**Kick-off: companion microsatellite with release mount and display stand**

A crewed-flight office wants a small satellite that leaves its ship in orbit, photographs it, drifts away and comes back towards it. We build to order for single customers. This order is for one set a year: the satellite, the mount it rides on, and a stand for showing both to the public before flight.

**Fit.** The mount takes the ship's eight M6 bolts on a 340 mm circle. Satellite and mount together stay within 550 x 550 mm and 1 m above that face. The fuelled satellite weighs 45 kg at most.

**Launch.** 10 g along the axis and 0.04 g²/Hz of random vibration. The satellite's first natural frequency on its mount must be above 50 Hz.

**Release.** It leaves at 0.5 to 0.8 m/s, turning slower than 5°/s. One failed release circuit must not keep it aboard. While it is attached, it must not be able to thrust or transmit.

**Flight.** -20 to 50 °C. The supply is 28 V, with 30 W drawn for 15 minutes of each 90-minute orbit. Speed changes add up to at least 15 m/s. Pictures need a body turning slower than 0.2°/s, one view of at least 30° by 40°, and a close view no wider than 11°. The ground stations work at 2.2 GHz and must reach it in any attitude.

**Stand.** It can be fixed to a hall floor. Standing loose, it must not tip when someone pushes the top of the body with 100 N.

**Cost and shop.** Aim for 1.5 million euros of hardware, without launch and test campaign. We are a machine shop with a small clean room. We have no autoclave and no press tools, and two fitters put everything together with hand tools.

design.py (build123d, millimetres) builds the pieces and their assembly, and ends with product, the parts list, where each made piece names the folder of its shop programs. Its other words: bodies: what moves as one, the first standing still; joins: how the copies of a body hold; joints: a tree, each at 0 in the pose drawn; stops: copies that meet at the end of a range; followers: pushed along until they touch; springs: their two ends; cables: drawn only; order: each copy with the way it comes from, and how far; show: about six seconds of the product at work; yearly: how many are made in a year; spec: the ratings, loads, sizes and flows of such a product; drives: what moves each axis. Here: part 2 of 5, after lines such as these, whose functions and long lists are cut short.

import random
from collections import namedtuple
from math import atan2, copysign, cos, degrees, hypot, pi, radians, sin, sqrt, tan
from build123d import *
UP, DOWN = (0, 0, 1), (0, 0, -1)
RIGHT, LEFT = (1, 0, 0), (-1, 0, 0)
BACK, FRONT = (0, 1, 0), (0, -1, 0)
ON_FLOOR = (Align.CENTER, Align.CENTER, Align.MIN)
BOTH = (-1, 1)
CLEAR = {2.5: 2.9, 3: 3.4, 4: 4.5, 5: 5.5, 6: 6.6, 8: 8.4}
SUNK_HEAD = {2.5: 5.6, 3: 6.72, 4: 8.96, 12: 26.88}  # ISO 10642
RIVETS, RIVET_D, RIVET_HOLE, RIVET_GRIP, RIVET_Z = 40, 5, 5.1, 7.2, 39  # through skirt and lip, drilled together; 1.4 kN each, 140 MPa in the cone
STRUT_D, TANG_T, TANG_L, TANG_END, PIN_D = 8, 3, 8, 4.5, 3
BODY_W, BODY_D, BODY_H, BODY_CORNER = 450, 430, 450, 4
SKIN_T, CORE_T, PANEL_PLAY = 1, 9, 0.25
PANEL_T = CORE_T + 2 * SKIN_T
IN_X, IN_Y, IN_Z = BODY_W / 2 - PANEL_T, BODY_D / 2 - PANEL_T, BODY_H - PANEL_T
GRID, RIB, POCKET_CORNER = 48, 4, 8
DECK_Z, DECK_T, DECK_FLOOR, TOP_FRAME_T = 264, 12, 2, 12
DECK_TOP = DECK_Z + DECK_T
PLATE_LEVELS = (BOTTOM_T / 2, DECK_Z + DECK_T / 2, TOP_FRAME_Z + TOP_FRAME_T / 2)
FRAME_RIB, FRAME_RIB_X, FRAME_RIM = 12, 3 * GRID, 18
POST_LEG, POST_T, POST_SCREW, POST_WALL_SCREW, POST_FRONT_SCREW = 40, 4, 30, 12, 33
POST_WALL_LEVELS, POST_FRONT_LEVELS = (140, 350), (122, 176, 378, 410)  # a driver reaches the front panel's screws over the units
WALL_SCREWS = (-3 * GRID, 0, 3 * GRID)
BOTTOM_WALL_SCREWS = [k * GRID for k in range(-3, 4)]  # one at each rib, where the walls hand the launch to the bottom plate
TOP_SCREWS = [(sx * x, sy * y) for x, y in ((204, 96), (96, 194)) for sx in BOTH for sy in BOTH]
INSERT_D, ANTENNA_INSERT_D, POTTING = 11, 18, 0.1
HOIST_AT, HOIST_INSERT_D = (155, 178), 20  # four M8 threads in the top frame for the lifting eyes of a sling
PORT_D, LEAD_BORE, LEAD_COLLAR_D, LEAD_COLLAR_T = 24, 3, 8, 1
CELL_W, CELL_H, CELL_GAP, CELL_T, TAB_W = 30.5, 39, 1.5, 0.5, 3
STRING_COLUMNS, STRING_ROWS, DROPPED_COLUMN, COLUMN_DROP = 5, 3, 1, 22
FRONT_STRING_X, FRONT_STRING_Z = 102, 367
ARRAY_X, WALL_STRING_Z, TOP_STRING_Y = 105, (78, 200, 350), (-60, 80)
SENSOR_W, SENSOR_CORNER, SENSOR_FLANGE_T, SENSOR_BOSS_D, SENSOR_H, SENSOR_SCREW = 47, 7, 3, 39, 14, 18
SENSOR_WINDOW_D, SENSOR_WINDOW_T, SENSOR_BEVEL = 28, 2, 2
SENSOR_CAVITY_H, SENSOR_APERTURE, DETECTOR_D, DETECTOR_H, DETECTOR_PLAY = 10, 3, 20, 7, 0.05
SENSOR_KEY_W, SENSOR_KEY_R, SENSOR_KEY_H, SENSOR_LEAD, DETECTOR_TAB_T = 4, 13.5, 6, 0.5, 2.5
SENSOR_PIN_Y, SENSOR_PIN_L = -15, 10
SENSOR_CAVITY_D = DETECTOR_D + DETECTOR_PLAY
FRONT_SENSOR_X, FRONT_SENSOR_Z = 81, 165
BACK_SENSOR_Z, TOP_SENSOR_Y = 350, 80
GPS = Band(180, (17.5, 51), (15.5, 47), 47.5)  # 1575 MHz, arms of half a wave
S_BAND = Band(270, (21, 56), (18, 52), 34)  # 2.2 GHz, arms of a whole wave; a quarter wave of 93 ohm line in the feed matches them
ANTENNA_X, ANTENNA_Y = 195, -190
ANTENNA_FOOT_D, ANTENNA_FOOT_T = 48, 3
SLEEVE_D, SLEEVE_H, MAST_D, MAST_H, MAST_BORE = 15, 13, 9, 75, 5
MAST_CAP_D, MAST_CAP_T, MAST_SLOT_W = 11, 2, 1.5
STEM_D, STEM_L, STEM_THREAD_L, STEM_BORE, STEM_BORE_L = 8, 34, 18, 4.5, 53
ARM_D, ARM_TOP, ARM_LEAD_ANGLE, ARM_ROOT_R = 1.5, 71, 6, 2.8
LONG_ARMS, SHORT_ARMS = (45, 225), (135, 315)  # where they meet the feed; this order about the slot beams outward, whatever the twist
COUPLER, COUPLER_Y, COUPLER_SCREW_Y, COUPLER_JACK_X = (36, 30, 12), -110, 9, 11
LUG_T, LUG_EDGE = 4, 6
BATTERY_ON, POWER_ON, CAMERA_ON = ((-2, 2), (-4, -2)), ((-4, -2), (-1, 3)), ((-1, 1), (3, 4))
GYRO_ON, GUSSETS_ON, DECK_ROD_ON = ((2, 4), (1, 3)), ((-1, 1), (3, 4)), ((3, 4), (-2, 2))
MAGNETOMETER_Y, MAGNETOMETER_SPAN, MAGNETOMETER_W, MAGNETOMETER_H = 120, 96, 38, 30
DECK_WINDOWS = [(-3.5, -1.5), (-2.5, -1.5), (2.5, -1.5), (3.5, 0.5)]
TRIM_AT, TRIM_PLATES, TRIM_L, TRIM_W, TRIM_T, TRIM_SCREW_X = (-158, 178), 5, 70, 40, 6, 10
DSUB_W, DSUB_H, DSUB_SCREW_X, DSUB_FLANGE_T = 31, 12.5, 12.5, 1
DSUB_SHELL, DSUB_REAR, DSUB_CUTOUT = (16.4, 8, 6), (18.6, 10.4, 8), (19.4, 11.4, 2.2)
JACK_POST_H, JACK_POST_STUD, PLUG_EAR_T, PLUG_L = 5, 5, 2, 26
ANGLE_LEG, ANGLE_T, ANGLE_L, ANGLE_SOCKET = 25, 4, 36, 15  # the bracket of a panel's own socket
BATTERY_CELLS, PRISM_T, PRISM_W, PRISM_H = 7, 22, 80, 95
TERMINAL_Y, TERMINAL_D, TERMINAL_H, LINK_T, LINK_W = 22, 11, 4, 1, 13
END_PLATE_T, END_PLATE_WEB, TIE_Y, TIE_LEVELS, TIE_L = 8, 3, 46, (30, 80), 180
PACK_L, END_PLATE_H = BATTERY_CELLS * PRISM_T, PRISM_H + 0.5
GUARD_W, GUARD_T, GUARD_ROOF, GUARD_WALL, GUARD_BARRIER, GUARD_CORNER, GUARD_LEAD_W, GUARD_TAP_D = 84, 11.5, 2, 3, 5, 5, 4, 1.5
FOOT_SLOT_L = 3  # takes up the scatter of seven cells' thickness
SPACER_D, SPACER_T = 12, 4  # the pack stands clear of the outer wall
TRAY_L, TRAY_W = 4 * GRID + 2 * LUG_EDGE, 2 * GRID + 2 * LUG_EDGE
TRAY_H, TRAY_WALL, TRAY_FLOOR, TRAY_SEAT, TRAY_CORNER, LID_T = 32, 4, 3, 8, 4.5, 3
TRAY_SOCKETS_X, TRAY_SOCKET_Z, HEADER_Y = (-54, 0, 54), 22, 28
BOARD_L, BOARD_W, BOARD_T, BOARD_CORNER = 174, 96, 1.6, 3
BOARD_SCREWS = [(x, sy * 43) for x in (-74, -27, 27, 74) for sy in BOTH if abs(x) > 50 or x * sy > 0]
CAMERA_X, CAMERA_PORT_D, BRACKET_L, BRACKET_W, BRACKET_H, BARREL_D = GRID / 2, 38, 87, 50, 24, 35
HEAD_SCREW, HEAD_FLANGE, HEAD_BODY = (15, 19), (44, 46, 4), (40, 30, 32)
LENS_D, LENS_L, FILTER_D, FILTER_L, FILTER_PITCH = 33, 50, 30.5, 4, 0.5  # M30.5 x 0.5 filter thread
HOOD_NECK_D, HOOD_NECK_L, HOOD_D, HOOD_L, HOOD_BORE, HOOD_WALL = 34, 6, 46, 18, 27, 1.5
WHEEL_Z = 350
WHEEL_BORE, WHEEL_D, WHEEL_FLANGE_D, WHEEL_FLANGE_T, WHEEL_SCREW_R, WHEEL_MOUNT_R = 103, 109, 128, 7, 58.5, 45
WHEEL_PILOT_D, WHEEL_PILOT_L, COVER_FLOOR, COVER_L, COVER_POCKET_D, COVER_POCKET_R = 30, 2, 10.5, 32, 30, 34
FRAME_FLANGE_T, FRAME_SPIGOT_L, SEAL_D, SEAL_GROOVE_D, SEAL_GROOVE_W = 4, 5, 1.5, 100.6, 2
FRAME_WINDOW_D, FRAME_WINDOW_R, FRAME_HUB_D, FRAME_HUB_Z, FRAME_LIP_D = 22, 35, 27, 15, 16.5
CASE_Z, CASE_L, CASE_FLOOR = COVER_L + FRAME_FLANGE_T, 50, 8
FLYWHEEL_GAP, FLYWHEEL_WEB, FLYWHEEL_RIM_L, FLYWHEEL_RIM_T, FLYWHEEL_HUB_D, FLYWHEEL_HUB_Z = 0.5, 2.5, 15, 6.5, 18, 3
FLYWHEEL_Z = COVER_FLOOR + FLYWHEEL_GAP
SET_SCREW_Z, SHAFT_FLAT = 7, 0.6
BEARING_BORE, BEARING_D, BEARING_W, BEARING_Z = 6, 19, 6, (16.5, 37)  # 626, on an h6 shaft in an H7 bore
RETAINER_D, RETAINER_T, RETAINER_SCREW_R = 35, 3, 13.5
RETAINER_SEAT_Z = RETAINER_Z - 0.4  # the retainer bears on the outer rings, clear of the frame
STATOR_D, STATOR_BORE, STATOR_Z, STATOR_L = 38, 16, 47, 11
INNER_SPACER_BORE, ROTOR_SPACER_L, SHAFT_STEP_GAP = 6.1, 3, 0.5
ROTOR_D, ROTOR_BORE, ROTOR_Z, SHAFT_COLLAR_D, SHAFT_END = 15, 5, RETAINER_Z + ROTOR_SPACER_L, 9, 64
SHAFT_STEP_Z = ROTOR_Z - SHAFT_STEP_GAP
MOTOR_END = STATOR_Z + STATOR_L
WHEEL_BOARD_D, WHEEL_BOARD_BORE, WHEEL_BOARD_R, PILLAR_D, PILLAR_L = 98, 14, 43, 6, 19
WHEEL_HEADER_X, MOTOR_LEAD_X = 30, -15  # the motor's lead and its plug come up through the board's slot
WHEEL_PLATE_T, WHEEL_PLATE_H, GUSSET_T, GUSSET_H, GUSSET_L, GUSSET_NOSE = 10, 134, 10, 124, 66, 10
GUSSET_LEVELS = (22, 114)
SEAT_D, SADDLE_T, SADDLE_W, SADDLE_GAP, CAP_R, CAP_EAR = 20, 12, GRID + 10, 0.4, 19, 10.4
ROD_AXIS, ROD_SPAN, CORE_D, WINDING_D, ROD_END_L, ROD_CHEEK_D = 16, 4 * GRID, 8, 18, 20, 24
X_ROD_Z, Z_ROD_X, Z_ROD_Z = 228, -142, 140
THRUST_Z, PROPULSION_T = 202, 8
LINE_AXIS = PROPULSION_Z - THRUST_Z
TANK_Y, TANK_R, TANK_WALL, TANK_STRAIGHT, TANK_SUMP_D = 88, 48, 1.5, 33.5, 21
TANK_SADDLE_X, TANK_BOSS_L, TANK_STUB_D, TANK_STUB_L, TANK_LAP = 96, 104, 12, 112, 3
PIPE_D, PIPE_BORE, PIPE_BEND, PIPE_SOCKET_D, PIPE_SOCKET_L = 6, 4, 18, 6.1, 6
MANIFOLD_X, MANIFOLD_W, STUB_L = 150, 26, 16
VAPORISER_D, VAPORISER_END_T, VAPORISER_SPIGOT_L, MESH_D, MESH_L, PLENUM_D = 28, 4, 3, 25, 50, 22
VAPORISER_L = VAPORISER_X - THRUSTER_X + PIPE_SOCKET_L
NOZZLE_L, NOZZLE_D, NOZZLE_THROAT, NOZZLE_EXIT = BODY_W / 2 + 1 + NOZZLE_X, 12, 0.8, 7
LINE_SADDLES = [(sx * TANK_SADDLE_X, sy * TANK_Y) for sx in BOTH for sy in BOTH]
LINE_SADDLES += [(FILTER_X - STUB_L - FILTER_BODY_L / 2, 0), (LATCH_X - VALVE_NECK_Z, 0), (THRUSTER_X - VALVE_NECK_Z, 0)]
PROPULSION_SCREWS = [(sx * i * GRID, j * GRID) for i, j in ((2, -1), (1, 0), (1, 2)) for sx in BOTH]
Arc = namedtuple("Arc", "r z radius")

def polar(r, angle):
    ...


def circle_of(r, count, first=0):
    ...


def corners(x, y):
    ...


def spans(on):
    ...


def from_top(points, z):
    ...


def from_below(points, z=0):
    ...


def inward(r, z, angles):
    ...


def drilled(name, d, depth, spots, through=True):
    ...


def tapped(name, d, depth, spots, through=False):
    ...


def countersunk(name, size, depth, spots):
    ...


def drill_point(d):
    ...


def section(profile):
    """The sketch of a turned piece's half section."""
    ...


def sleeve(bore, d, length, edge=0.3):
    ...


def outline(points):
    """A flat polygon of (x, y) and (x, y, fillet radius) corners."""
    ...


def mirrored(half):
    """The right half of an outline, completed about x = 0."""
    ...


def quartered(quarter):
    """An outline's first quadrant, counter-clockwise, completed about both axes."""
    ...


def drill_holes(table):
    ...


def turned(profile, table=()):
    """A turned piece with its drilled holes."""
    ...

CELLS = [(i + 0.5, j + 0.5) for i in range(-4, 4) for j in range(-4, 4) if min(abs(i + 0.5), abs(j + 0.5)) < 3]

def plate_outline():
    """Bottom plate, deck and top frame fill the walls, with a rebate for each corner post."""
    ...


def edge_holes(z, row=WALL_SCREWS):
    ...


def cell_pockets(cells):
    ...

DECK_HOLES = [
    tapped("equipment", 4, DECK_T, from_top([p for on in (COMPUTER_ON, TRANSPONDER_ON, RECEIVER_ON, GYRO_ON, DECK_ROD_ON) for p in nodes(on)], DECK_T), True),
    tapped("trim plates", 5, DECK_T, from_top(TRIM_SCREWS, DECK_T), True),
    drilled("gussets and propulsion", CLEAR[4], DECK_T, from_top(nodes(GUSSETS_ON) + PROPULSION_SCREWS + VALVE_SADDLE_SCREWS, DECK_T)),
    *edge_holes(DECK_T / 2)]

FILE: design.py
def make_deck():
    with BuildPart() as deck:
        extrude(plate_outline(), DECK_T)
        extrude(cell_pockets(CELLS), DECK_T - DECK_FLOOR, mode=Mode.SUBTRACT)
        extrude(cell_pockets(DECK_WINDOWS), DECK_T, mode=Mode.SUBTRACT)
        drill_holes(DECK_HOLES)
    return deck.part


def make_trim_plate():
    with BuildPart() as plate:
        with BuildSketch():
            RectangleRounded(TRIM_L, TRIM_W, 4)
            with GridLocations(2 * TRIM_SCREW_X, 0, 2, 1):
                Circle(3, mode=Mode.SUBTRACT)
        extrude(amount=TRIM_T)
    return plate.part


TOP_ANTENNAS = [(s * ANTENNA_X, ANTENNA_Y) for s in BOTH]
MAGNETOMETER_SCREWS = [(-FRAME_RIB_X, MAGNETOMETER_Y + s * MAGNETOMETER_SPAN / 2) for s in BOTH]
COUPLER_SCREWS = [(FRAME_RIB_X, COUPLER_Y + s * COUPLER_SCREW_Y) for s in BOTH]
TOP_FRAME_HOLES = [
    tapped("top panel, magnetometer and coupler", 4, TOP_FRAME_T, from_top(TOP_SCREWS + MAGNETOMETER_SCREWS + COUPLER_SCREWS, TOP_FRAME_T), True),
    tapped("lifting eyes", 8, TOP_FRAME_T, from_top(corners(*HOIST_AT), TOP_FRAME_T), True),
    drilled("antennas", CLEAR[8], TOP_FRAME_T, from_top(TOP_ANTENNAS, TOP_FRAME_T)),
    *edge_holes(TOP_FRAME_T / 2)]


def make_top_frame():
    rib = FRAME_RIB / 2
    windows = [(-FRAME_RIB_X + rib, FRAME_RIB_X - rib, IN_Y - FRAME_RIM)]
    windows += [(s * (FRAME_RIB_X + rib), s * (IN_X - FRAME_RIM), IN_Y - POST_LEG) for s in BOTH]
    with BuildPart() as frame:
        with BuildSketch():
            add(plate_outline())
            for x0, x1, y in windows:
                with Locations(*[((x0 + x1) / 2, s * (y + rib) / 2) for s in BOTH]):
                    RectangleRounded(abs(x1 - x0), y - rib, 15, mode=Mode.SUBTRACT)
        extrude(amount=TOP_FRAME_T)
        drill_holes(TOP_FRAME_HOLES)
    return frame.part


def on_both_legs(along, levels):
    return [((along, 0, z), BACK) for z in levels] + [((0, along, z), RIGHT) for z in levels]


CORNER_POST_HOLES = [
    countersunk("plate screws", 4, POST_T, on_both_legs(POST_SCREW, PLATE_LEVELS)),
    tapped("wall screws", 4, POST_T, on_both_legs(POST_WALL_SCREW, POST_WALL_LEVELS), True),
    drilled("front panel screws and cable ties", CLEAR[4], POST_T, on_both_legs(POST_FRONT_SCREW, POST_FRONT_LEVELS))]


def angle_section(leg, wall):
    return outline([(0, 0), (leg, 0), (leg, wall), (wall, wall), (wall, leg), (0, leg)])


def make_corner_post():
    with BuildPart() as post:
        extrude(angle_section(POST_LEG, POST_T), IN_Z)
        drill_holes(CORNER_POST_HOLES)
    return post.part


# ---------------------------------------------------------------- honeycomb panels
# Each panel is laid out as seen from outside, about its middle: where its inserts, sun sensor and port lie, and its sockets, with the way
# that each is turned. A panel's leads end at its own socket; the front has two, one on each side of the deck.

Panel = namedtuple("Panel", "width height corner screws leads posts tapped sensors antennas ports hoists sockets", defaults=[()] * 9)
MID = BODY_H / 2
STRING_W = STRING_COLUMNS * (CELL_W + CELL_GAP) - CELL_GAP
STRING_H = STRING_ROWS * (CELL_H + CELL_GAP) - CELL_GAP
LEAD_IN = (STRING_W - CELL_W) / 2  # a string's lead leaves behind its last column
WALL_LEAD_X, SIDE_LEAD_Z, SOCKET_OFFSET = ARRAY_X - LEAD_IN, 132, 50  # a side wall's socket clears the units
PLATE_SCREWS = [(u, z - MID) for z, row in zip(PLATE_LEVELS, (BOTTOM_WALL_SCREWS, WALL_SCREWS, WALL_SCREWS)) for u in row]


def post_screws(half):
    return [(s * (half - POST_WALL_SCREW), z - MID) for s in BOTH for z in POST_WALL_LEVELS]


FRONT_SCREWS = [(s * (IN_X - POST_FRONT_SCREW), z - MID) for s in BOTH for z in POST_FRONT_LEVELS]
FRONT_ROD_SCREWS = [(u, X_ROD_Z - MID + v) for u, v in corners(ROD_SPAN / 2, GRID / 2)]
FRONT_ROD_SCREWS += [(Z_ROD_X + u, Z_ROD_Z - MID + v) for u, v in corners(GRID / 2, ROD_SPAN / 2)]
FRONT_PANEL = Panel(BODY_W, BODY_H, BODY_CORNER, leads=[(s * (FRONT_STRING_X + LEAD_IN), FRONT_STRING_Z - MID) for s in BOTH],
                    tapped=FRONT_SCREWS + FRONT_ROD_SCREWS, sensors=[(FRONT_SENSOR_X, FRONT_SENSOR_Z - MID)],
                    sockets=[(-SOCKET_OFFSET, z - MID, 0) for z in (FRONT_STRING_Z, FRONT_SENSOR_Z)])
BACK_PANEL = Panel(BODY_W, BODY_H, BODY_CORNER, PLATE_SCREWS, [(WALL_LEAD_X, BACK_SENSOR_Z - MID)], post_screws(IN_X), sensors=[(0, BACK_SENSOR_Z - MID)],
                   sockets=[(WALL_LEAD_X + SOCKET_OFFSET, BACK_SENSOR_Z - MID, 180)])
SIDE_PANEL = Panel(2 * (IN_Y - PANEL_PLAY), BODY_H, 1, PLATE_SCREWS, [(WALL_LEAD_X, SIDE_LEAD_Z - MID)], post_screws(IN_Y), ports=[(0, THRUST_Z - MID)],
                   sockets=[(WALL_LEAD_X - SOCKET_OFFSET, SIDE_LEAD_Z - MID, 0)])
TOP_PANEL = Panel(2 * (IN_X - PANEL_PLAY), 2 * (IN_Y - PANEL_PLAY), 1, TOP_SCREWS, [(-WALL_LEAD_X, TOP_SENSOR_Y)], sensors=[(0, TOP_SENSOR_Y)],
                  antennas=TOP_ANTENNAS, hoists=corners(*HOIST_AT), sockets=[(-WALL_LEAD_X - SOCKET_OFFSET, TOP_SENSOR_Y, 90)])
SENSOR_SCREWS, SENSOR_PIN = corners(SENSOR_SCREW, SENSOR_SCREW), [(0, SENSOR_PIN_Y)]


def skin(panel, inner=False):
    """A face sheet; only an inner one is open over the tapped inserts."""
    holes = [(CLEAR[4], [*panel.screws, *panel.posts, *panel.leads, *panel.sensors, *(panel.tapped if inner else ())]),
             (CLEAR[8], [*panel.antennas, *panel.hoists]), (PORT_D, panel.ports),
             (CLEAR[3], [(u + x, v + y) for u, v in panel.sensors for x, y in SENSOR_SCREWS + SENSOR_PIN])]
    with BuildPart() as sheet:
        with BuildSketch():
            RectangleRounded(panel.width, panel.height, panel.corner)
            for d, places in holes:
                if places:
                    with Locations(*places):
                        Circle(d / 2, mode=Mode.SUBTRACT)
        extrude(amount=SKIN_T)
    return sheet.part


def core(panel):
    holes = [(INSERT_D + POTTING, [*panel.screws, *panel.posts, *panel.tapped]), (ANTENNA_INSERT_D + POTTING, panel.antennas),
             (HOIST_INSERT_D + POTTING, panel.hoists), (CLEAR[4], panel.leads), (PORT_D, panel.ports)]
    with BuildPart() as board:
        with BuildSketch():
            RectangleRounded(panel.width, panel.height, panel.corner)
            for d, places in holes:
                if places:
                    with Locations(*places):
                        Circle(d / 2, mode=Mode.SUBTRACT)
            for place in panel.sensors:
                with Locations(place):
                    RectangleRounded(SENSOR_W + 4 * POTTING, SENSOR_W + 4 * POTTING, SENSOR_CORNER, mode=Mode.SUBTRACT)
        extrude(amount=CORE_T)
    return board.part


def make_radiator_skin():
    return skin(FRONT_PANEL)


def make_front_inner_skin():
    return skin(FRONT_PANEL, inner=True)


def make_back_skin():
    return skin(BACK_PANEL)


def make_side_skin():
    return skin(SIDE_PANEL)


def make_top_skin():
    return skin(TOP_PANEL)


PANEL_INSERT = sleeve(CLEAR[4], INSERT_D, CORE_T)
TAPPED_INSERT = sleeve(4, INSERT_D, CORE_T)
ANTENNA_INSERT = sleeve(CLEAR[8], ANTENNA_INSERT_D, CORE_T)
HOIST_INSERT = sleeve(CLEAR[8], HOIST_INSERT_D, CORE_T)
LEAD_BUSH = [(LEAD_BORE / 2, -LEAD_COLLAR_T), (LEAD_COLLAR_D / 2, -LEAD_COLLAR_T, 0.3), (LEAD_COLLAR_D / 2, 0), (CLEAR[4] / 2 - 0.05, 0),
             (CLEAR[4] / 2 - 0.05, PANEL_T - 0.1, 0.3), (LEAD_BORE / 2, PANEL_T - 0.1)]
SENSOR_INSERT_HOLES = [
    tapped("sensor screws", 3, CORE_T, from_top(SENSOR_SCREWS, CORE_T), True),
    drilled("clocking pin", PIN_D + 0.1, CORE_T, from_top(SENSOR_PIN, CORE_T)),
    drilled("lead bush", CLEAR[4], CORE_T, from_top([(0, 0)], CORE_T))]


def make_panel_insert():
    return turned(PANEL_INSERT)


def make_tapped_insert():
    return turned(TAPPED_INSERT)


def make_antenna_insert():
    return turned(ANTENNA_INSERT)


def make_hoist_insert():
    return turned(HOIST_INSERT)


def make_lead_bush():
    return turned(LEAD_BUSH)


def make_sensor_insert():
    with BuildPart() as insert:
        with BuildSketch():
            RectangleRounded(SENSOR_W, SENSOR_W, SENSOR_CORNER)
        extrude(amount=CORE_T)
        drill_holes(SENSOR_INSERT_HOLES)
    return insert.part


ANGLE_SOCKET_AT = Plane(origin=(0, ANGLE_SOCKET, ANGLE_L / 2), x_dir=UP, z_dir=LEFT)
SOCKET_BRACKET_HOLES = [tapped("jack posts", 3, ANGLE_T, [((0, ANGLE_SOCKET, ANGLE_L / 2 + s * DSUB_SCREW_X), RIGHT) for s in BOTH], True)]


def make_socket_bracket():
    with BuildPart() as bracket:
        extrude(angle_section(ANGLE_LEG, ANGLE_T), ANGLE_L)
        with BuildSketch(ANGLE_SOCKET_AT):
            RectangleRounded(*DSUB_CUTOUT)
        extrude(amount=-ANGLE_T, mode=Mode.SUBTRACT)
        drill_holes(SOCKET_BRACKET_HOLES)
    return bracket.part


# ---------------------------------------------------------------- antennas and sun sensors

ANTENNA_FOOT = [(CLEAR[8] / 2, -ANTENNA_FOOT_T), (ANTENNA_FOOT_D / 2, -ANTENNA_FOOT_T, 0.3), (ANTENNA_FOOT_D / 2, 0, 1), (CLEAR[8] / 2, 0)]
MAST_STEP = STEM_BORE_L - STEM_L
ANTENNA_POST = [(STEM_BORE / 2, -STEM_L), (STEM_D / 2, -STEM_L, 0.8), (STEM_D / 2, 0), (SLEEVE_D / 2, 0), (SLEEVE_D / 2, SLEEVE_H, 1), (MAST_D / 2, SLEEVE_H),
                (MAST_D / 2, MAST_H), (MAST_BORE / 2, MAST_H), (MAST_BORE / 2, MAST_STEP - 2), (STEM_BORE / 2, MAST_STEP - 2.15)]
ANTENNA_CAP = [(0, -2), (MAST_BORE / 2 - 0.04, -2, 0.3), (MAST_BORE / 2 - 0.04, 0), (MAST_CAP_D / 2, 0), (MAST_CAP_D / 2, MAST_CAP_T, 0.5), (0, MAST_CAP_T)]


def make_antenna_foot():
    return turned(ANTENNA_FOOT)


def arm_roots(band, angles):
    """Where the arms that meet the feed at these angles leave the post below."""
    return [(a + band.twist) % 360 for a in angles]


def arm_holes(band):
    ends = [(ARM_TOP, LONG_ARMS + SHORT_ARMS), (ARM_TOP - band.long[1], arm_roots(band, LONG_ARMS)), (ARM_TOP - band.short[1], arm_roots(band, SHORT_ARMS))]
    return [drilled("arms", ARM_D + 0.05, (MAST_D - MAST_BORE) / 2, [spot for z, angles in ends for spot in inward(MAST_D / 2, z, angles)])]


def slotted_post(band):
    with BuildPart() as post:
        revolve(section(ANTENNA_POST), Axis.Z)
        with BuildSketch(Plane.XZ):  # the balun's slot parts the post's upper end; the insulating cap holds the halves apart
            with Locations((0, MAST_H)):
                SlotCenterToCenter(2 * band.slot, MAST_SLOT_W, rotation=90)
        extrude(amount=MAST_D, both=True, mode=Mode.SUBTRACT)
        drill_holes(arm_holes(band))
    return post.part


def make_antenna_post():
    return slotted_post(S_BAND)


def make_gps_antenna_post():
    return slotted_post(GPS)


def make_antenna_cap():
    return turned(ANTENNA_CAP)


def arm_path(twist, r, rise):
    """Out from the post, up a left-hand helix, and in again."""
    lead = radians(ARM_LEAD_ANGLE)
    climb = rise / (radians(twist) - 2 * lead + 2 * tan(lead))  # per radian
    knee = r / cos(lead) - hypot(r, climb) * tan(lead)
    with BuildLine() as path:
        coil = Helix(2 * pi * climb, climb * (radians(twist) - 2 * lead), r, lefthand=True, mode=Mode.PRIVATE)
        coil = (Pos(0, 0, climb * tan(lead)) * Rot(0, 0, -ARM_LEAD_ANGLE) * coil).edge()
        Line((ARM_ROOT_R, 0, 0), (knee, 0, 0))
        TangentArc((knee, 0, 0), coil @ 0, tangent=RIGHT)
        add(coil)
        TangentArc(coil @ 1, (*polar(knee, -twist), rise), tangent=coil % 1)
        Line((*polar(knee, -twist), rise), (*polar(ARM_ROOT_R, -twist), rise))
    return path.wire()


def helix_arm(twist, r, rise):
    with BuildPart() as arm:
        with BuildSketch(Plane.YZ.offset(ARM_ROOT_R)):
            Circle(ARM_D / 2)
        sweep(path=arm_path(twist, r, rise))
    return arm.part


def make_antenna_arm():
    return helix_arm(S_BAND.twist, *S_BAND.long)


def make_short_antenna_arm():
    return helix_arm(S_BAND.twist, *S_BAND.short)


def make_gps_antenna_arm():
    return helix_arm(GPS.twist, *GPS.long)


def make_short_gps_antenna_arm():
    return helix_arm(GPS.twist, *GPS.short)


SENSOR_HOUSING_HOLES = [
    drilled("corner screws", CLEAR[3], SENSOR_FLANGE_T, from_top(SENSOR_SCREWS, SENSOR_FLANGE_T)),
    drilled("aperture", SENSOR_APERTURE, SENSOR_H - SENSOR_WINDOW_T - SENSOR_CAVITY_H, from_below([(0, 0)], SENSOR_CAVITY_H)),
    drilled("clocking pin", PIN_D, SENSOR_PIN_L / 2 + 0.5, from_below(SENSOR_PIN), False)]


def make_sun_sensor_housing():
    with BuildPart() as housing:
        with BuildSketch():
            RectangleRounded(SENSOR_W, SENSOR_W, SENSOR_CORNER)
        extrude(amount=SENSOR_FLANGE_T)
        Cylinder(SENSOR_BOSS_D / 2, SENSOR_H, align=ON_FLOOR)
        chamfer(housing.edges().group_by(Axis.Z)[-1], SENSOR_BEVEL)
        Cylinder(SENSOR_CAVITY_D / 2, SENSOR_CAVITY_H, align=ON_FLOOR, mode=Mode.SUBTRACT)
        chamfer(housing.faces().sort_by(Axis.Z)[0].inner_wires()[0].edges(), SENSOR_LEAD)
        with BuildSketch():
            SlotCenterPoint((0, SENSOR_KEY_R / 2), (0, SENSOR_KEY_R - SENSOR_KEY_W / 2), SENSOR_KEY_W)
        extrude(amount=SENSOR_KEY_H, mode=Mode.SUBTRACT)
        with Locations((0, 0, SENSOR_H)):
            Hole(SENSOR_WINDOW_D / 2 + 0.2, SENSOR_WINDOW_T)
        drill_holes(SENSOR_HOUSING_HOLES)
    return housing.part


# ---------------------------------------------------------------- cameras, battery and electronics

CAMERA_FEET = corners(*[s / 2 for s in spans(CAMERA_ON)])
CAMERA_BRACKET_HOLES = [
    drilled("feet", CLEAR[4], LUG_T, from_below(CAMERA_FEET)),
    tapped("camera heads", 3, 8, from_top([(s * CAMERA_X + x, y) for s in BOTH for x, y in corners(*HEAD_SCREW)], BRACKET_H))]


def make_camera_bracket():
    with BuildPart() as bracket:
        with BuildSketch():
            RectangleRounded(*[s + 2 * LUG_EDGE for s in spans(CAMERA_ON)], LUG_EDGE)
        extrude(amount=LUG_T)
        with BuildSketch():
            RectangleRounded(BRACKET_L, BRACKET_W, 5)
        extrude(amount=BRACKET_H)
        with GridLocations(2 * CAMERA_X, 0, 2, 1):
            Hole(BARREL_D / 2)
        drill_holes(CAMERA_BRACKET_HOLES)
    return bracket.part


HOOD_THREAD_L, HOOD_RELIEF = FILTER_L - 0.3, 1.3
LENS_HOOD = [(HOOD_D / 2 - HOOD_WALL, -HOOD_L), (HOOD_D / 2, -HOOD_L), (HOOD_D / 2, 2 - HOOD_L), (HOOD_NECK_D / 2, -HOOD_NECK_L), (HOOD_NECK_D / 2, 0),
             (FILTER_D / 2 - 0.4, 0), (FILTER_D / 2 - 0.4, HOOD_RELIEF), (FILTER_D / 2, HOOD_RELIEF), (FILTER_D / 2, HOOD_THREAD_L, 0.4),
             (HOOD_BORE / 2, HOOD_THREAD_L), (HOOD_BORE / 2, 1 - HOOD_NECK_L)]


def make_lens_hood():
    return turned(LENS_HOOD)


END_PLATE_W = spans(BATTERY_ON)[1] + 2 * LUG_EDGE
END_PLATE_FOOT = (spans(BATTERY_ON)[0] - PACK_L) / 2
END_PLATE_HOLES = [
    drilled("tie rods", CLEAR[4], END_PLATE_T, [((END_PLATE_T, s * TIE_Y, z), LEFT) for s in BOTH for z in TIE_LEVELS]),
    tapped("terminal cover", 3, 9.5, from_top([(END_PLATE_T / 2, 0)], END_PLATE_H))]


def make_battery_end_plate():
    with BuildPart() as plate:
        with BuildSketch(Plane.YZ):
            add(outline(mirrored([(END_PLATE_W / 2, 0), (END_PLATE_W / 2, END_PLATE_H, 6)])))
        extrude(amount=END_PLATE_T)
        Box(END_PLATE_FOOT + LUG_EDGE, END_PLATE_W, LUG_T, align=(Align.MIN, Align.CENTER, Align.MIN))
        with BuildSketch(Plane.YZ.offset(END_PLATE_WEB)):
            with Locations((0, PRISM_H / 2 + 5)), GridLocations(40, 38, 2, 2):
                RectangleRounded(34, 32, 6)
        extrude(amount=END_PLATE_T, mode=Mode.SUBTRACT)
        with BuildSketch():
            with Locations((END_PLATE_FOOT, 0)), GridLocations(0, spans(BATTERY_ON)[1], 1, 2):
                SlotCenterToCenter(FOOT_SLOT_L, CLEAR[4])
        extrude(amount=LUG_T, mode=Mode.SUBTRACT)
        drill_holes(END_PLATE_HOLES)
    return plate.part


BATTERY_SPACER = sleeve(CLEAR[4], SPACER_D, SPACER_T)


def make_battery_spacer():
    return turned(BATTERY_SPACER)


def make_cell_link():
    with BuildPart() as link:
        with BuildSketch():
            SlotCenterToCenter(PRISM_T, LINK_W)
            with GridLocations(PRISM_T, 0, 2, 1):
                Circle(CLEAR[4] / 2, mode=Mode.SUBTRACT)
        extrude(amount=LINK_T)
    return link.part


PRISM_X = [(k - (BATTERY_CELLS - 1) / 2) * PRISM_T for k in range(BATTERY_CELLS)]
LINK_PLACES = [(x + PRISM_T / 2, (-1) ** k * TERMINAL_Y) for k, x in enumerate(PRISM_X[:-1])]
LUG_PLACES = [(s * PRISM_X[-1], s * TERMINAL_Y) for s in BOTH]
GUARD_SCREWS = [(s * (PACK_L + END_PLATE_T) / 2, 0) for s in BOTH]
GUARD_L, GUARD_ROOM_H, GUARD_LEAD_H = 2 * (GUARD_SCREWS[1][0] + LUG_EDGE), GUARD_T - GUARD_ROOF, GUARD_T - 2 * GUARD_ROOF
TERMINAL_COVER_HOLES = [drilled("balancing taps", GUARD_TAP_D, GUARD_ROOF, from_below(LINK_PLACES, GUARD_ROOM_H))]


def make_terminal_cover():
    across = (GUARD_W - GUARD_BARRIER) / 2 - GUARD_WALL
    with BuildPart() as cover:
        with BuildSketch():
            RectangleRounded(GUARD_L, GUARD_W, GUARD_CORNER)
            with Locations(*GUARD_SCREWS):
                SlotCenterToCenter(FOOT_SLOT_L, CLEAR[3], mode=Mode.SUBTRACT)
        extrude(amount=GUARD_T)
        with BuildSketch():
            for places, cells in ((LINK_PLACES, 2), (LUG_PLACES, 1)):
                with Locations(*[(x, copysign(GUARD_BARRIER + across, y) / 2) for x, y in places]):
                    RectangleRounded(cells * PRISM_T - GUARD_BARRIER, across, GUARD_CORNER)
        extrude(amount=GUARD_ROOM_H, mode=Mode.SUBTRACT)
        with Locations(*[(x, copysign(GUARD_W / 2, y)) for x, y in LUG_PLACES]):
            Box(GUARD_LEAD_W, 3 * GUARD_WALL, GUARD_LEAD_H, align=ON_FLOOR, mode=Mode.SUBTRACT)
        drill_holes(TERMINAL_COVER_HOLES)
    return cover.part


TRAY_BOLTS = corners(TRAY_L / 2 - LUG_EDGE, TRAY_W / 2 - LUG_EDGE)

TRAY_HOLES = [
    drilled("stack bolts", CLEAR[4], TRAY_H, from_top(TRAY_BOLTS, TRAY_H)),
    tapped("board", 3, TRAY_SEAT, from_top(BOARD_SCREWS, TRAY_SEAT), True),
    tapped("sockets", 3, TRAY_WALL, [((x + s * DSUB_SCREW_X, TRAY_W / 2, TRAY_SOCKET_Z), FRONT) for x in TRAY_SOCKETS_X for s in BOTH], True)]


def make_electronics_tray():
    x, y, column = TRAY_L / 2 - TRAY_WALL, TRAY_W / 2 - TRAY_WALL, 2 * LUG_EDGE - TRAY_WALL + 2
    room = outline(quartered([(x, y - column, TRAY_CORNER), (x - column, y - column, 5), (x - column, y, TRAY_CORNER)]))
    seat = outline(mirrored([(4, -4, 3.9), (4, 7, TRAY_CORNER), (9, 7), (9, 8)]))
    with BuildPart() as tray:
        with BuildSketch():
            RectangleRounded(TRAY_L, TRAY_W, LUG_EDGE)
        extrude(amount=TRAY_H)
        extrude(Pos(0, 0, TRAY_FLOOR) * room, TRAY_H, mode=Mode.SUBTRACT)
        for sx, sy in BOARD_SCREWS:
            extrude(Pos(sx, sy) * Rot(0, 0, 0 if sy > 0 else 180) * seat, TRAY_SEAT)
        with BuildSketch(Plane.XZ.offset(-TRAY_W / 2)):
            with Locations(*[(sx, TRAY_SOCKET_Z) for sx in TRAY_SOCKETS_X]):
                RectangleRounded(*DSUB_CUTOUT)
        extrude(amount=TRAY_WALL, mode=Mode.SUBTRACT)
        drill_holes(TRAY_HOLES)
    return tray.part


def make_tray_lid():
    with BuildPart() as lid:
        with BuildSketch():
            RectangleRounded(TRAY_L, TRAY_W, LUG_EDGE)
            with Locations(*TRAY_BOLTS):
                Circle(CLEAR[4] / 2, mode=Mode.SUBTRACT)
        extrude(amount=LID_T)
    return lid.part


def tray_board():
    with BuildPart() as board:
        with BuildSketch():
            RectangleRounded(BOARD_L, BOARD_W, BOARD_CORNER)
            with Locations(*BOARD_SCREWS):
                Circle(1.6, mode=Mode.SUBTRACT)
        extrude(amount=BOARD_T)
    return board.part


def make_charge_board():
    return tray_board()


def make_distribution_board():
    return tray_board()


def make_processor_board():
    return tray_board()


def make_actuator_board():
    return tray_board()


# ---------------------------------------------------------------- momentum wheel

WHEEL_SCREWS, WHEEL_MOUNTS = circle_of(WHEEL_SCREW_R, 6, 30), circle_of(WHEEL_MOUNT_R, 4, 45)
WHEEL_BOARD_SCREWS, RETAINER_SCREWS = circle_of(WHEEL_BOARD_R, 3, 90), circle_of(RETAINER_SCREW_R, 3)
HUB_ROOM_R, HUB_ROOM_Z = FLYWHEEL_HUB_D / 2 + 2, FLYWHEEL_HUB_Z - FLYWHEEL_GAP
WHEEL_COVER = [(0, -WHEEL_PILOT_L), (WHEEL_PILOT_D / 2 - 0.03, -WHEEL_PILOT_L, 0.5), (WHEEL_PILOT_D / 2 - 0.03, 0), (WHEEL_D / 2, 0, 1),
               (WHEEL_D / 2, COVER_L - WHEEL_FLANGE_T), (WHEEL_FLANGE_D / 2, COVER_L - WHEEL_FLANGE_T, 0.5), (WHEEL_FLANGE_D / 2, COVER_L, 0.5),
               (WHEEL_BORE / 2, COVER_L, 0.8), (WHEEL_BORE / 2, COVER_FLOOR), (HUB_ROOM_R, COVER_FLOOR), (HUB_ROOM_R, HUB_ROOM_Z), (0, HUB_ROOM_Z)]
WHEEL_COVER_HOLES = [
    tapped("wheel plate", 4, 7, from_below(WHEEL_MOUNTS)),
    tapped("case screws", 4, WHEEL_FLANGE_T, from_top(WHEEL_SCREWS, COVER_L), True)]


def make_wheel_cover():
    with BuildPart() as cover:
        revolve(section(WHEEL_COVER), Axis.Z)
        with PolarLocations(COVER_POCKET_R, 4):
            Cylinder(COVER_POCKET_D / 2, COVER_FLOOR - 2.5, align=ON_FLOOR, mode=Mode.SUBTRACT)
        drill_holes(WHEEL_COVER_HOLES)
    return cover.part


SEAL_Z = (COVER_L - FRAME_SPIGOT_L / 2, CASE_Z + FRAME_SPIGOT_L / 2)
FRAME_FACES = (COVER_L - FRAME_SPIGOT_L, CASE_Z + FRAME_SPIGOT_L)
SPIGOT_R = WHEEL_BORE / 2 - 0.04


def seal_groove(z):
    return [(SPIGOT_R, z - SEAL_GROOVE_W / 2), (SEAL_GROOVE_D / 2, z - SEAL_GROOVE_W / 2), (SEAL_GROOVE_D / 2, z + SEAL_GROOVE_W / 2), (SPIGOT_R, z + SEAL_GROOVE_W / 2)]


MOTOR_FRAME = [(FRAME_LIP_D / 2, FRAME_HUB_Z), (FRAME_HUB_D / 2, FRAME_HUB_Z, 0.5), (FRAME_HUB_D / 2, FRAME_FACES[0]), (SPIGOT_R, FRAME_FACES[0], 0.5),
               *seal_groove(SEAL_Z[0]), (SPIGOT_R, COVER_L), (WHEEL_FLANGE_D / 2, COVER_L, 0.5), (WHEEL_FLANGE_D / 2, CASE_Z, 0.5), (SPIGOT_R, CASE_Z),
               *seal_groove(SEAL_Z[1]), (SPIGOT_R, FRAME_FACES[1], 0.5), (STATOR_D / 2 + 3, FRAME_FACES[1]), (STATOR_D / 2 + 3, MOTOR_END, 0.5),
               (STATOR_D / 2 + 0.03, MOTOR_END, 0.5), (STATOR_D / 2 + 0.03, STATOR_Z), (RETAINER_D / 2 + 0.2, STATOR_Z), (RETAINER_D / 2 + 0.2, RETAINER_SEAT_Z),
               (BEARING_D / 2, RETAINER_SEAT_Z, 0.4), (BEARING_D / 2, BEARING_Z[0]), (FRAME_LIP_D / 2, BEARING_Z[0])]
MOTOR_FRAME_HOLES = [
    drilled("windows", FRAME_WINDOW_D, FRAME_FACES[1] - FRAME_FACES[0], from_top(circle_of(FRAME_WINDOW_R, 6), FRAME_FACES[1])),
    drilled("case screws", CLEAR[4], FRAME_FLANGE_T, from_top(WHEEL_SCREWS, CASE_Z)),
    tapped("board", 3, 10.5, from_top(WHEEL_BOARD_SCREWS, FRAME_FACES[1])),
    tapped("retainer", 3, 6.5, from_top(RETAINER_SCREWS, RETAINER_SEAT_Z))]


def make_motor_frame():
    return turned(MOTOR_FRAME, MOTOR_FRAME_HOLES)


CASE_END = CASE_Z + CASE_L
WHEEL_CASE = [(0, CASE_END - CASE_FLOOR), (WHEEL_BORE / 2, CASE_END - CASE_FLOOR), (WHEEL_BORE / 2, CASE_Z, 0.8), (WHEEL_FLANGE_D / 2, CASE_Z, 0.5),
              (WHEEL_FLANGE_D / 2, CASE_Z + 5, 0.5), (WHEEL_D / 2, CASE_Z + 5), (WHEEL_D / 2, CASE_END, 1.5), (0, CASE_END)]
WHEEL_CASE_HOLES = [
    drilled("case screws", CLEAR[4], 5, from_below(WHEEL_SCREWS, CASE_Z)),
    tapped("socket", 3, JACK_POST_STUD, from_top([(s * DSUB_SCREW_X, 0) for s in BOTH], CASE_END))]  # blind, to keep the case tight


def make_wheel_case():
    with BuildPart() as case:
        revolve(section(WHEEL_CASE), Axis.Z)
        with BuildSketch(Plane.XY.offset(CASE_END)):
            RectangleRounded(*DSUB_CUTOUT)
        extrude(amount=-CASE_FLOOR, mode=Mode.SUBTRACT)
        drill_holes(WHEEL_CASE_HOLES)
    return case.part


FLYWHEEL_R = WHEEL_BORE / 2 - FLYWHEEL_GAP
FLYWHEEL_SEAT = FLYWHEEL_Z + FLYWHEEL_WEB
FLYWHEEL = [(BEARING_BORE / 2, FLYWHEEL_HUB_Z), (FLYWHEEL_HUB_D / 2, FLYWHEEL_HUB_Z, 0.5), (FLYWHEEL_HUB_D / 2, FLYWHEEL_Z), (FLYWHEEL_R, FLYWHEEL_Z, 1),
            (FLYWHEEL_R, FLYWHEEL_Z + FLYWHEEL_RIM_L, 0.5), (FLYWHEEL_R - FLYWHEEL_RIM_T, FLYWHEEL_Z + FLYWHEEL_RIM_L, 0.5),
            (FLYWHEEL_R - FLYWHEEL_RIM_T, FLYWHEEL_SEAT), (BEARING_BORE / 2, FLYWHEEL_SEAT)]
FLYWHEEL_HOLES = [tapped("set screw", 3, (FLYWHEEL_HUB_D - BEARING_BORE) / 2, inward(FLYWHEEL_HUB_D / 2, SET_SCREW_Z, [0]), True)]


def make_flywheel():
    """Brass cup, 0.4 N m s at 6000 rpm."""
    return turned(FLYWHEEL, FLYWHEEL_HOLES)


SHAFT_FLAT_L = 7.5
WHEEL_SHAFT = [(0, FLYWHEEL_HUB_Z), (BEARING_BORE / 2 - 0.01, FLYWHEEL_HUB_Z, 0.4), (BEARING_BORE / 2 - 0.01, FLYWHEEL_SEAT), (SHAFT_COLLAR_D / 2, FLYWHEEL_SEAT),
               (SHAFT_COLLAR_D / 2, BEARING_Z[0]), (BEARING_BORE / 2, BEARING_Z[0]), (BEARING_BORE / 2, SHAFT_STEP_Z), (ROTOR_BORE / 2, SHAFT_STEP_Z),
               (ROTOR_BORE / 2, SHAFT_END, 0.6), (0, SHAFT_END)]


def make_wheel_shaft():
    with BuildPart() as shaft:
        revolve(section(WHEEL_SHAFT), Axis.Z)
        with Locations((BEARING_BORE - SHAFT_FLAT, 0, FLYWHEEL_HUB_Z)):
            Box(BEARING_BORE, BEARING_BORE, SHAFT_FLAT_L, align=ON_FLOOR, mode=Mode.SUBTRACT)
    return shaft.part


BEARING_SPACER_L = BEARING_Z[1] - BEARING_Z[0] - BEARING_W
BEARING_SPACER = sleeve(FRAME_LIP_D, BEARING_D - 0.1, BEARING_SPACER_L)
INNER_SPACER = sleeve(INNER_SPACER_BORE, SHAFT_COLLAR_D, BEARING_SPACER_L)
ROTOR_SPACER = sleeve(INNER_SPACER_BORE, SHAFT_COLLAR_D, ROTOR_SPACER_L)
BEARING_RETAINER = sleeve(FRAME_LIP_D, RETAINER_D, RETAINER_T)
BEARING_RETAINER_HOLES = [countersunk("screws", 3, RETAINER_T, from_top(RETAINER_SCREWS, RETAINER_T))]
BOARD_PILLAR = sleeve(CLEAR[3], PILLAR_D, PILLAR_L)


def make_bearing_spacer():
    return turned(BEARING_SPACER)


def make_inner_spacer():
    return turned(INNER_SPACER)


def make_rotor_spacer():
    return turned(ROTOR_SPACER)


def make_bearing_retainer():
    return turned(BEARING_RETAINER, BEARING_RETAINER_HOLES)


def make_board_pillar():
    return turned(BOARD_PILLAR)


def make_wheel_driver_board():
    with BuildPart() as board:
        with BuildSketch():
            Circle(WHEEL_BOARD_D / 2)
            with Locations((MOTOR_LEAD_X / 2, 0)):
                SlotCenterToCenter(-MOTOR_LEAD_X, WHEEL_BOARD_BORE, mode=Mode.SUBTRACT)
            with Locations(*WHEEL_BOARD_SCREWS):
                Circle(1.6, mode=Mode.SUBTRACT)
        extrude(amount=BOARD_T)
    return board.part


WHEEL_AXIS = WHEEL_Z - DECK_TOP
GUSSET_X = spans(GUSSETS_ON)[0] / 2
WHEEL_PLATE_SCREWS = [(s * GUSSET_X, z - WHEEL_AXIS) for s in BOTH for z in GUSSET_LEVELS]
WHEEL_PLATE_HOLES = [drilled("wheel and gussets", CLEAR[4], WHEEL_PLATE_T, from_top(WHEEL_MOUNTS + WHEEL_PLATE_SCREWS, 0))]


def make_wheel_plate():
    half = GUSSET_X + GUSSET_T / 2 + 1
    with BuildPart() as plate:
        with BuildSketch():
            add(outline(mirrored([(half, -WHEEL_AXIS), (half, WHEEL_PLATE_H - WHEEL_AXIS, 12)])))
            Circle(WHEEL_PILOT_D / 2, mode=Mode.SUBTRACT)
            with Locations((0, 20 - WHEEL_AXIS)):
                RectangleRounded(70, 22, 8, mode=Mode.SUBTRACT)
        extrude(amount=-WHEEL_PLATE_T)
        drill_holes(WHEEL_PLATE_HOLES)
    return plate.part


WHEEL_GUSSET_HOLES = [
    tapped("deck", 4, 10, [((GUSSET_NOSE + k * GRID, 0, 0), BACK) for k in (0, 1)]),
    tapped("wheel plate", 4, 11.5, [((0, z, 0), RIGHT) for z in GUSSET_LEVELS])]


def make_wheel_gusset():
    shape = outline([(0, 0), (GUSSET_L, 0), (GUSSET_L, 18, 6), (20, GUSSET_H, 6), (0, GUSSET_H)])
    window = outline([(18, 16, 6), (56, 16, 6), (18, 100, 6)])
    with BuildPart() as gusset:
        extrude(shape, GUSSET_T / 2, both=True)
        extrude(window, GUSSET_T / 2, both=True, mode=Mode.SUBTRACT)
        drill_holes(WHEEL_GUSSET_HOLES)
    return gusset.part


# ---------------------------------------------------------------- saddles and torque rods
# Saddles and caps lie about the axis of what they hold (z); the cap is on the +y side.

def saddle_screws(y, way):
    return [((s * GRID / 2, y, 0), way) for s in BOTH]


ROD_SADDLE_HOLES = [drilled("clamp screws", CLEAR[4], ROD_AXIS - SADDLE_GAP, saddle_screws(-SADDLE_GAP, FRONT))]
LINE_SADDLE_HOLES, VALVE_SADDLE_HOLES = [
    [tapped("cap screws", 4, 11, saddle_screws(-SADDLE_GAP, FRONT)), tapped("foot screws", 4, 14.5, saddle_screws(-height, BACK))]
    for height in (LINE_AXIS, LINE_AXIS + PROPULSION_T)]
SADDLE_CAP_HOLES = [drilled("clamp screws", CLEAR[4], CAP_EAR - SADDLE_GAP, saddle_screws(SADDLE_GAP, BACK))]


def saddle(height, table):
    with BuildPart() as block:
        with BuildSketch():
            add(outline(mirrored([(SADDLE_W / 2, -height), (SADDLE_W / 2, -SADDLE_GAP)])))
            Circle(SEAT_D / 2, mode=Mode.SUBTRACT)
            if height > 2 * SEAT_D:
                with Locations((0, -(height + SEAT_D / 2) / 2)):
                    RectangleRounded(34, height - SEAT_D / 2 - 14, 8, mode=Mode.SUBTRACT)
        extrude(amount=SADDLE_T / 2, both=True)
        drill_holes(table)
    return block.part


def make_rod_saddle():
    return saddle(ROD_AXIS, ROD_SADDLE_HOLES)


def make_line_saddle():
    return saddle(LINE_AXIS, LINE_SADDLE_HOLES)


def make_valve_saddle():
    """Takes the spanner's torque at the fill valve off the welded line."""
    return saddle(LINE_AXIS + PROPULSION_T, VALVE_SADDLE_HOLES)


def make_saddle_cap():
    with BuildPart() as cap:
        with BuildSketch() as arch:
            Circle(CAP_R)
            Rectangle(SADDLE_W, 2 * CAP_EAR)
            fillet([v for v in arch.vertices() if abs(v.X) < CAP_R and v.Y > 1], 5)
            Circle(SEAT_D / 2, mode=Mode.SUBTRACT)
            split(bisect_by=Plane((0, SADDLE_GAP, 0), z_dir=BACK))
        extrude(amount=SADDLE_T / 2, both=True)
        drill_holes(SADDLE_CAP_HOLES)
    return cap.part


ROD_CHEEK_T = (ROD_END_L - SADDLE_T) / 2 - 0.3
ROD_END = [(CORE_D / 2 + 0.05, 0), (ROD_CHEEK_D / 2, 0, 0.5), (ROD_CHEEK_D / 2, ROD_CHEEK_T), (SEAT_D / 2, ROD_CHEEK_T), (SEAT_D / 2, ROD_END_L, 1), (CORE_D / 2 + 0.05, ROD_END_L)]


def make_rod_end():
    return turned(ROD_END)


# ---------------------------------------------------------------- propulsion

TANK_OUT = TANK_R + TANK_WALL
TANK_FLOOR = TANK_STRAIGHT + sqrt(TANK_R**2 - (TANK_SUMP_D / 2) ** 2)
TANK_DOME = [(TANK_OUT, TANK_STRAIGHT), Arc(SEAT_D / 2, TANK_STRAIGHT + sqrt(TANK_OUT**2 - (SEAT_D / 2) ** 2), -TANK_OUT), (SEAT_D / 2, TANK_BOSS_L, 1)]
TANK_BOWL = [(TANK_SUMP_D / 2, TANK_FLOOR), Arc(TANK_R, TANK_STRAIGHT, TANK_R), (TANK_R, 0)]
TANK_BLIND_HALF = [(TANK_OUT, 0, 0.3), *TANK_DOME, (0, TANK_BOSS_L), (0, TANK_FLOOR), *TANK_BOWL]
TANK_OUTLET_HALF = [(TANK_OUT + 0.05, 0), (TANK_OUT + 0.05, -TANK_LAP), (TANK_OUT + TANK_WALL, -TANK_LAP), (TANK_OUT + TANK_WALL, TANK_LAP), (TANK_OUT, 2 * TANK_LAP),
                    *TANK_DOME, (TANK_STUB_D / 2, TANK_BOSS_L), (TANK_STUB_D / 2, TANK_STUB_L, 1), (PIPE_SOCKET_D / 2, TANK_STUB_L),
                    (PIPE_SOCKET_D / 2, TANK_STUB_L - PIPE_SOCKET_L), (PIPE_BORE / 2, TANK_STUB_L - PIPE_SOCKET_L), (PIPE_BORE / 2, TANK_FLOOR), *TANK_BOWL]


def make_tank_blind_half():
    return turned(TANK_BLIND_HALF)


def make_tank_outlet_half():
    return turned(TANK_OUTLET_HALF)


TANK_PIPE_LEGS = (MANIFOLD_X - TANK_STUB_L + PIPE_SOCKET_L, TANK_Y - MANIFOLD_W / 2 + PIPE_SOCKET_L)


def make_tank_pipe():
    with BuildPart() as pipe:
        with BuildLine():
            FilletPolyline((0, 0), (TANK_PIPE_LEGS[0], 0), TANK_PIPE_LEGS, radius=PIPE_BEND)
        with BuildSketch(Plane.YZ):
            Circle(PIPE_D / 2)
            Circle(PIPE_BORE / 2, mode=Mode.SUBTRACT)
        sweep()
    return pipe.part


# The vaporiser lies along the flow: the cap's stub, the mesh, the plenum, the body's stub.
VAPORISER_SEAM = STUB_L + VAPORISER_END_T + 2
MESH_Z = VAPORISER_SEAM + VAPORISER_SPIGOT_L
PLENUM_END = VAPORISER_L - STUB_L - VAPORISER_END_T
VAPORISER_CAP = [(PIPE_BORE / 2, 0), (PIPE_D / 2, 0, 0.3), (PIPE_D / 2, STUB_L), (VAPORISER_D / 2, STUB_L, 1), (VAPORISER_D / 2, VAPORISER_SEAM),
                 (MESH_D / 2 - 0.05, VAPORISER_SEAM), (MESH_D / 2 - 0.05, MESH_Z, 0.3), (PLENUM_D / 2, MESH_Z), (PLENUM_D / 2, STUB_L + VAPORISER_END_T),
                 (PIPE_BORE / 2, STUB_L + VAPORISER_END_T)]
VAPORISER_BODY = [(MESH_D / 2, VAPORISER_SEAM, 0.3), (VAPORISER_D / 2, VAPORISER_SEAM), (VAPORISER_D / 2, VAPORISER_L - STUB_L, 1), (PIPE_D / 2, VAPORISER_L - STUB_L),
                  (PIPE_D / 2, VAPORISER_L, 0.3), (PIPE_BORE / 2, VAPORISER_L), (PIPE_BORE / 2, PLENUM_END), (PLENUM_D / 2, PLENUM_END),
                  (PLENUM_D / 2, MESH_Z + MESH_L), (MESH_D / 2, MESH_Z + MESH_L)]


def make_vaporiser_cap():
    return turned(VAPORISER_CAP)


def make_vaporiser_body():
    return turned(VAPORISER_BODY)


MANIFOLD_PORTS = inward(MANIFOLD_W / 2, 0, (0, 90, 180, 270)) + from_below([(0, 0)], -MANIFOLD_W / 2)
MANIFOLD_HOLES = [
    drilled("cross passages", PIPE_BORE, MANIFOLD_W, MANIFOLD_PORTS[:2]),
    drilled("sensor passage", PIPE_BORE / 2, MANIFOLD_W / 2 - 1, MANIFOLD_PORTS[4:], False),
    drilled("weld sockets", PIPE_SOCKET_D, PIPE_SOCKET_L, MANIFOLD_PORTS, False)]


def make_manifold():
    with BuildPart() as block:
        with BuildSketch():
            RectangleRounded(MANIFOLD_W, MANIFOLD_W, 6)
        extrude(amount=MANIFOLD_W / 2, both=True)
        drill_holes(MANIFOLD_HOLES)
    return block.part


NOZZLE_CONE_L = (NOZZLE_EXIT - NOZZLE_THROAT) / 2 / tan(radians(30))
NOZZLE_CHAMBER_L = NOZZLE_L - NOZZLE_CONE_L - 2
NOZZLE = [(PIPE_BORE / 2, 0), (PIPE_D / 2, 0, 0.3), (PIPE_D / 2, STUB_L), (NOZZLE_D / 2, STUB_L + 3), (NOZZLE_D / 2, NOZZLE_L, 1.5), (NOZZLE_EXIT / 2, NOZZLE_L),
          (NOZZLE_THROAT / 2, NOZZLE_L - NOZZLE_CONE_L), (NOZZLE_THROAT / 2, NOZZLE_CHAMBER_L + drill_point(PIPE_BORE - NOZZLE_THROAT)), (PIPE_BORE / 2, NOZZLE_CHAMBER_L)]


def make_nozzle():
    return turned(NOZZLE)


LINE_SADDLE_SCREWS = [(x, y + s * GRID / 2) for x, y in LINE_SADDLES for s in BOTH]
PROPULSION_PLATE_HOLES = [
    countersunk("saddles", 4, PROPULSION_T, from_top(LINE_SADDLE_SCREWS, PROPULSION_T)),
    tapped("deck", 4, PROPULSION_T, from_top(PROPULSION_SCREWS, PROPULSION_T), True)]


def make_propulsion_plate():
    wing_x, wing_y, spine = TANK_SADDLE_X + 10, TANK_Y + GRID / 2 + 10, GRID / 2 + 10
    tail, nose = LINE_SADDLES[-1][0] - 10, LINE_SADDLES[-3][0] + 10
    half = [(nose, spine, 6), (wing_x, spine, 6), (wing_x, wing_y, 8), (-wing_x, wing_y, 8), (-wing_x, spine, 8), (tail, spine, 8)]
    with BuildPart() as plate:
        with BuildSketch():
            add(outline(half + [(x, -y, r) for x, y, r in reversed(half)]))
            with Locations((0, -72)):
                RectangleRounded(160, 70, 15, mode=Mode.SUBTRACT)
            with Locations((0, 60)):
                RectangleRounded(160, 48, 15, mode=Mode.SUBTRACT)
            RectangleRounded(70, 40, 15, mode=Mode.SUBTRACT)
        extrude(amount=PROPULSION_T)
        drill_holes(PROPULSION_PLATE_HOLES)
    return plate.part


# ---------------------------------------------------------------- bought parts

CAP_HEAD = {3: (5.5, 2.5), 4: (7, 3), 5: (8.5, 4), 6: (10, 5)}  # ISO 4762: head, key
BUTTON_HEAD = {3: (5.7, 1.65, 2), 4: (7.6, 2.2, 2.5), 5: (9.5, 2.75, 3)}  # ISO 7380: head, height, key
NUT_FLATS = {4: 7, 5: 8, 6: 10, 8: 13}


def screw(head, d, length, key, key_depth):
    with BuildPart() as part:
        revolve(section([(0, -length), (d / 2, -length, d / 8), *head]), Axis.Z)
        with BuildSketch(Plane.XY.offset(head[-1][1])):
            RegularPolygon(key / 2, 6, major_radius=False)
        extrude(amount=-key_depth, mode=Mode.SUBTRACT)
    return part.part


def make_cap_screw(d, length):
    head, key = CAP_HEAD[d]
    return screw([(d / 2, 0), (head / 2, 0), (head / 2, d, d / 10), (0, d)], d, length, key, 0.55 * d)


def make_button_screw(d, length):
    head, high, key = BUTTON_HEAD[d]
    return screw([(d / 2, 0), (head / 2, 0), (head / 2, 0.15 * high), (0.45 * head, 0.4 * high), (0.6 * key, high), (0, high)], d, length, key, 0.6 * high)


def make_sunk_screw(d, length):
    return screw([(d / 2, (d - SUNK_HEAD[d]) / 2), (SUNK_HEAD[d] / 2, 0), (0, 0)], d, length, 0.6 * d, 0.4 * d)


def make_set_screw(d, length):
    return screw([(d / 2, 0), (0, 0)], d, length, d / 2, 2)


def make_nut(d, height):
    with BuildPart() as nut:
        with BuildSketch():
            RegularPolygon(NUT_FLATS[d] / 2, 6, major_radius=False)
            Circle(d / 2, mode=Mode.SUBTRACT)
        extrude(amount=height)
    return nut.part


def make_pin(d, z0, z1):
    return turned([(0, z0), (d / 2, z0, d / 10), (d / 2, z1, d / 10), (0, z1)])


def make_spring_pin(d, length):
    with BuildPart() as pin:
        revolve(section(sleeve(0.6 * d, d, length, 0.1 * d)), Axis.Z)
        Box(d, 0.1 * d, length, align=(Align.MIN, Align.CENTER, Align.MIN), mode=Mode.SUBTRACT)
    return pin.part


def disc(d, height):
    with BuildPart() as piece:
        Cylinder(d / 2, height, align=ON_FLOOR)
    return piece.part


def make_wheel_rotor():
    magnets, end = STATOR_Z - ROTOR_Z, MOTOR_END - ROTOR_Z
    return turned([(ROTOR_BORE / 2 + 0.015, 0), (6, 0), (6, magnets), (ROTOR_D / 2, magnets), (ROTOR_D / 2, end), (ROTOR_BORE / 2 + 0.015, end)])


def make_sun_detector():
    """Its tab points along the line between two pairs of quadrants."""
    with BuildPart() as detector:
        Cylinder(DETECTOR_D / 2, DETECTOR_H, align=ON_FLOOR)
        with BuildSketch():
            SlotCenterPoint((0, SENSOR_KEY_R / 2), (0, SENSOR_KEY_R - SENSOR_KEY_W / 2 - 0.3), SENSOR_KEY_W - DETECTOR_PLAY)
        extrude(amount=DETECTOR_TAB_T)
    return detector.part


def make_seal():
    with BuildPart() as ring:
        Torus(50 + SEAL_D / 2, SEAL_D / 2)
    return ring.part


def with_hexagon(profile, flats, z0, z1, bore=0):
    """A round body with a spanner hexagon."""
    with BuildPart() as body:
        revolve(section(profile), Axis.Z)
        with BuildSketch(Plane.XY.offset(z0)):
            RegularPolygon(flats / 2, 6, major_radius=False)
            if bore:
                Circle(bore / 2, mode=Mode.SUBTRACT)
        extrude(amount=z1 - z0)
    return body.part


def make_rivet():
    """As set: a dome on each side of the grip."""
    rim, high = 0.875 * RIVET_D, 0.6 * RIVET_D
    dome = (rim**2 + high**2) / (2 * high)
    return turned([(0, -RIVET_GRIP - high), Arc(rim, -RIVET_GRIP, -dome), (RIVET_D / 2, -RIVET_GRIP), (RIVET_D / 2, 0), (rim, 0), Arc(0, high, -dome)])
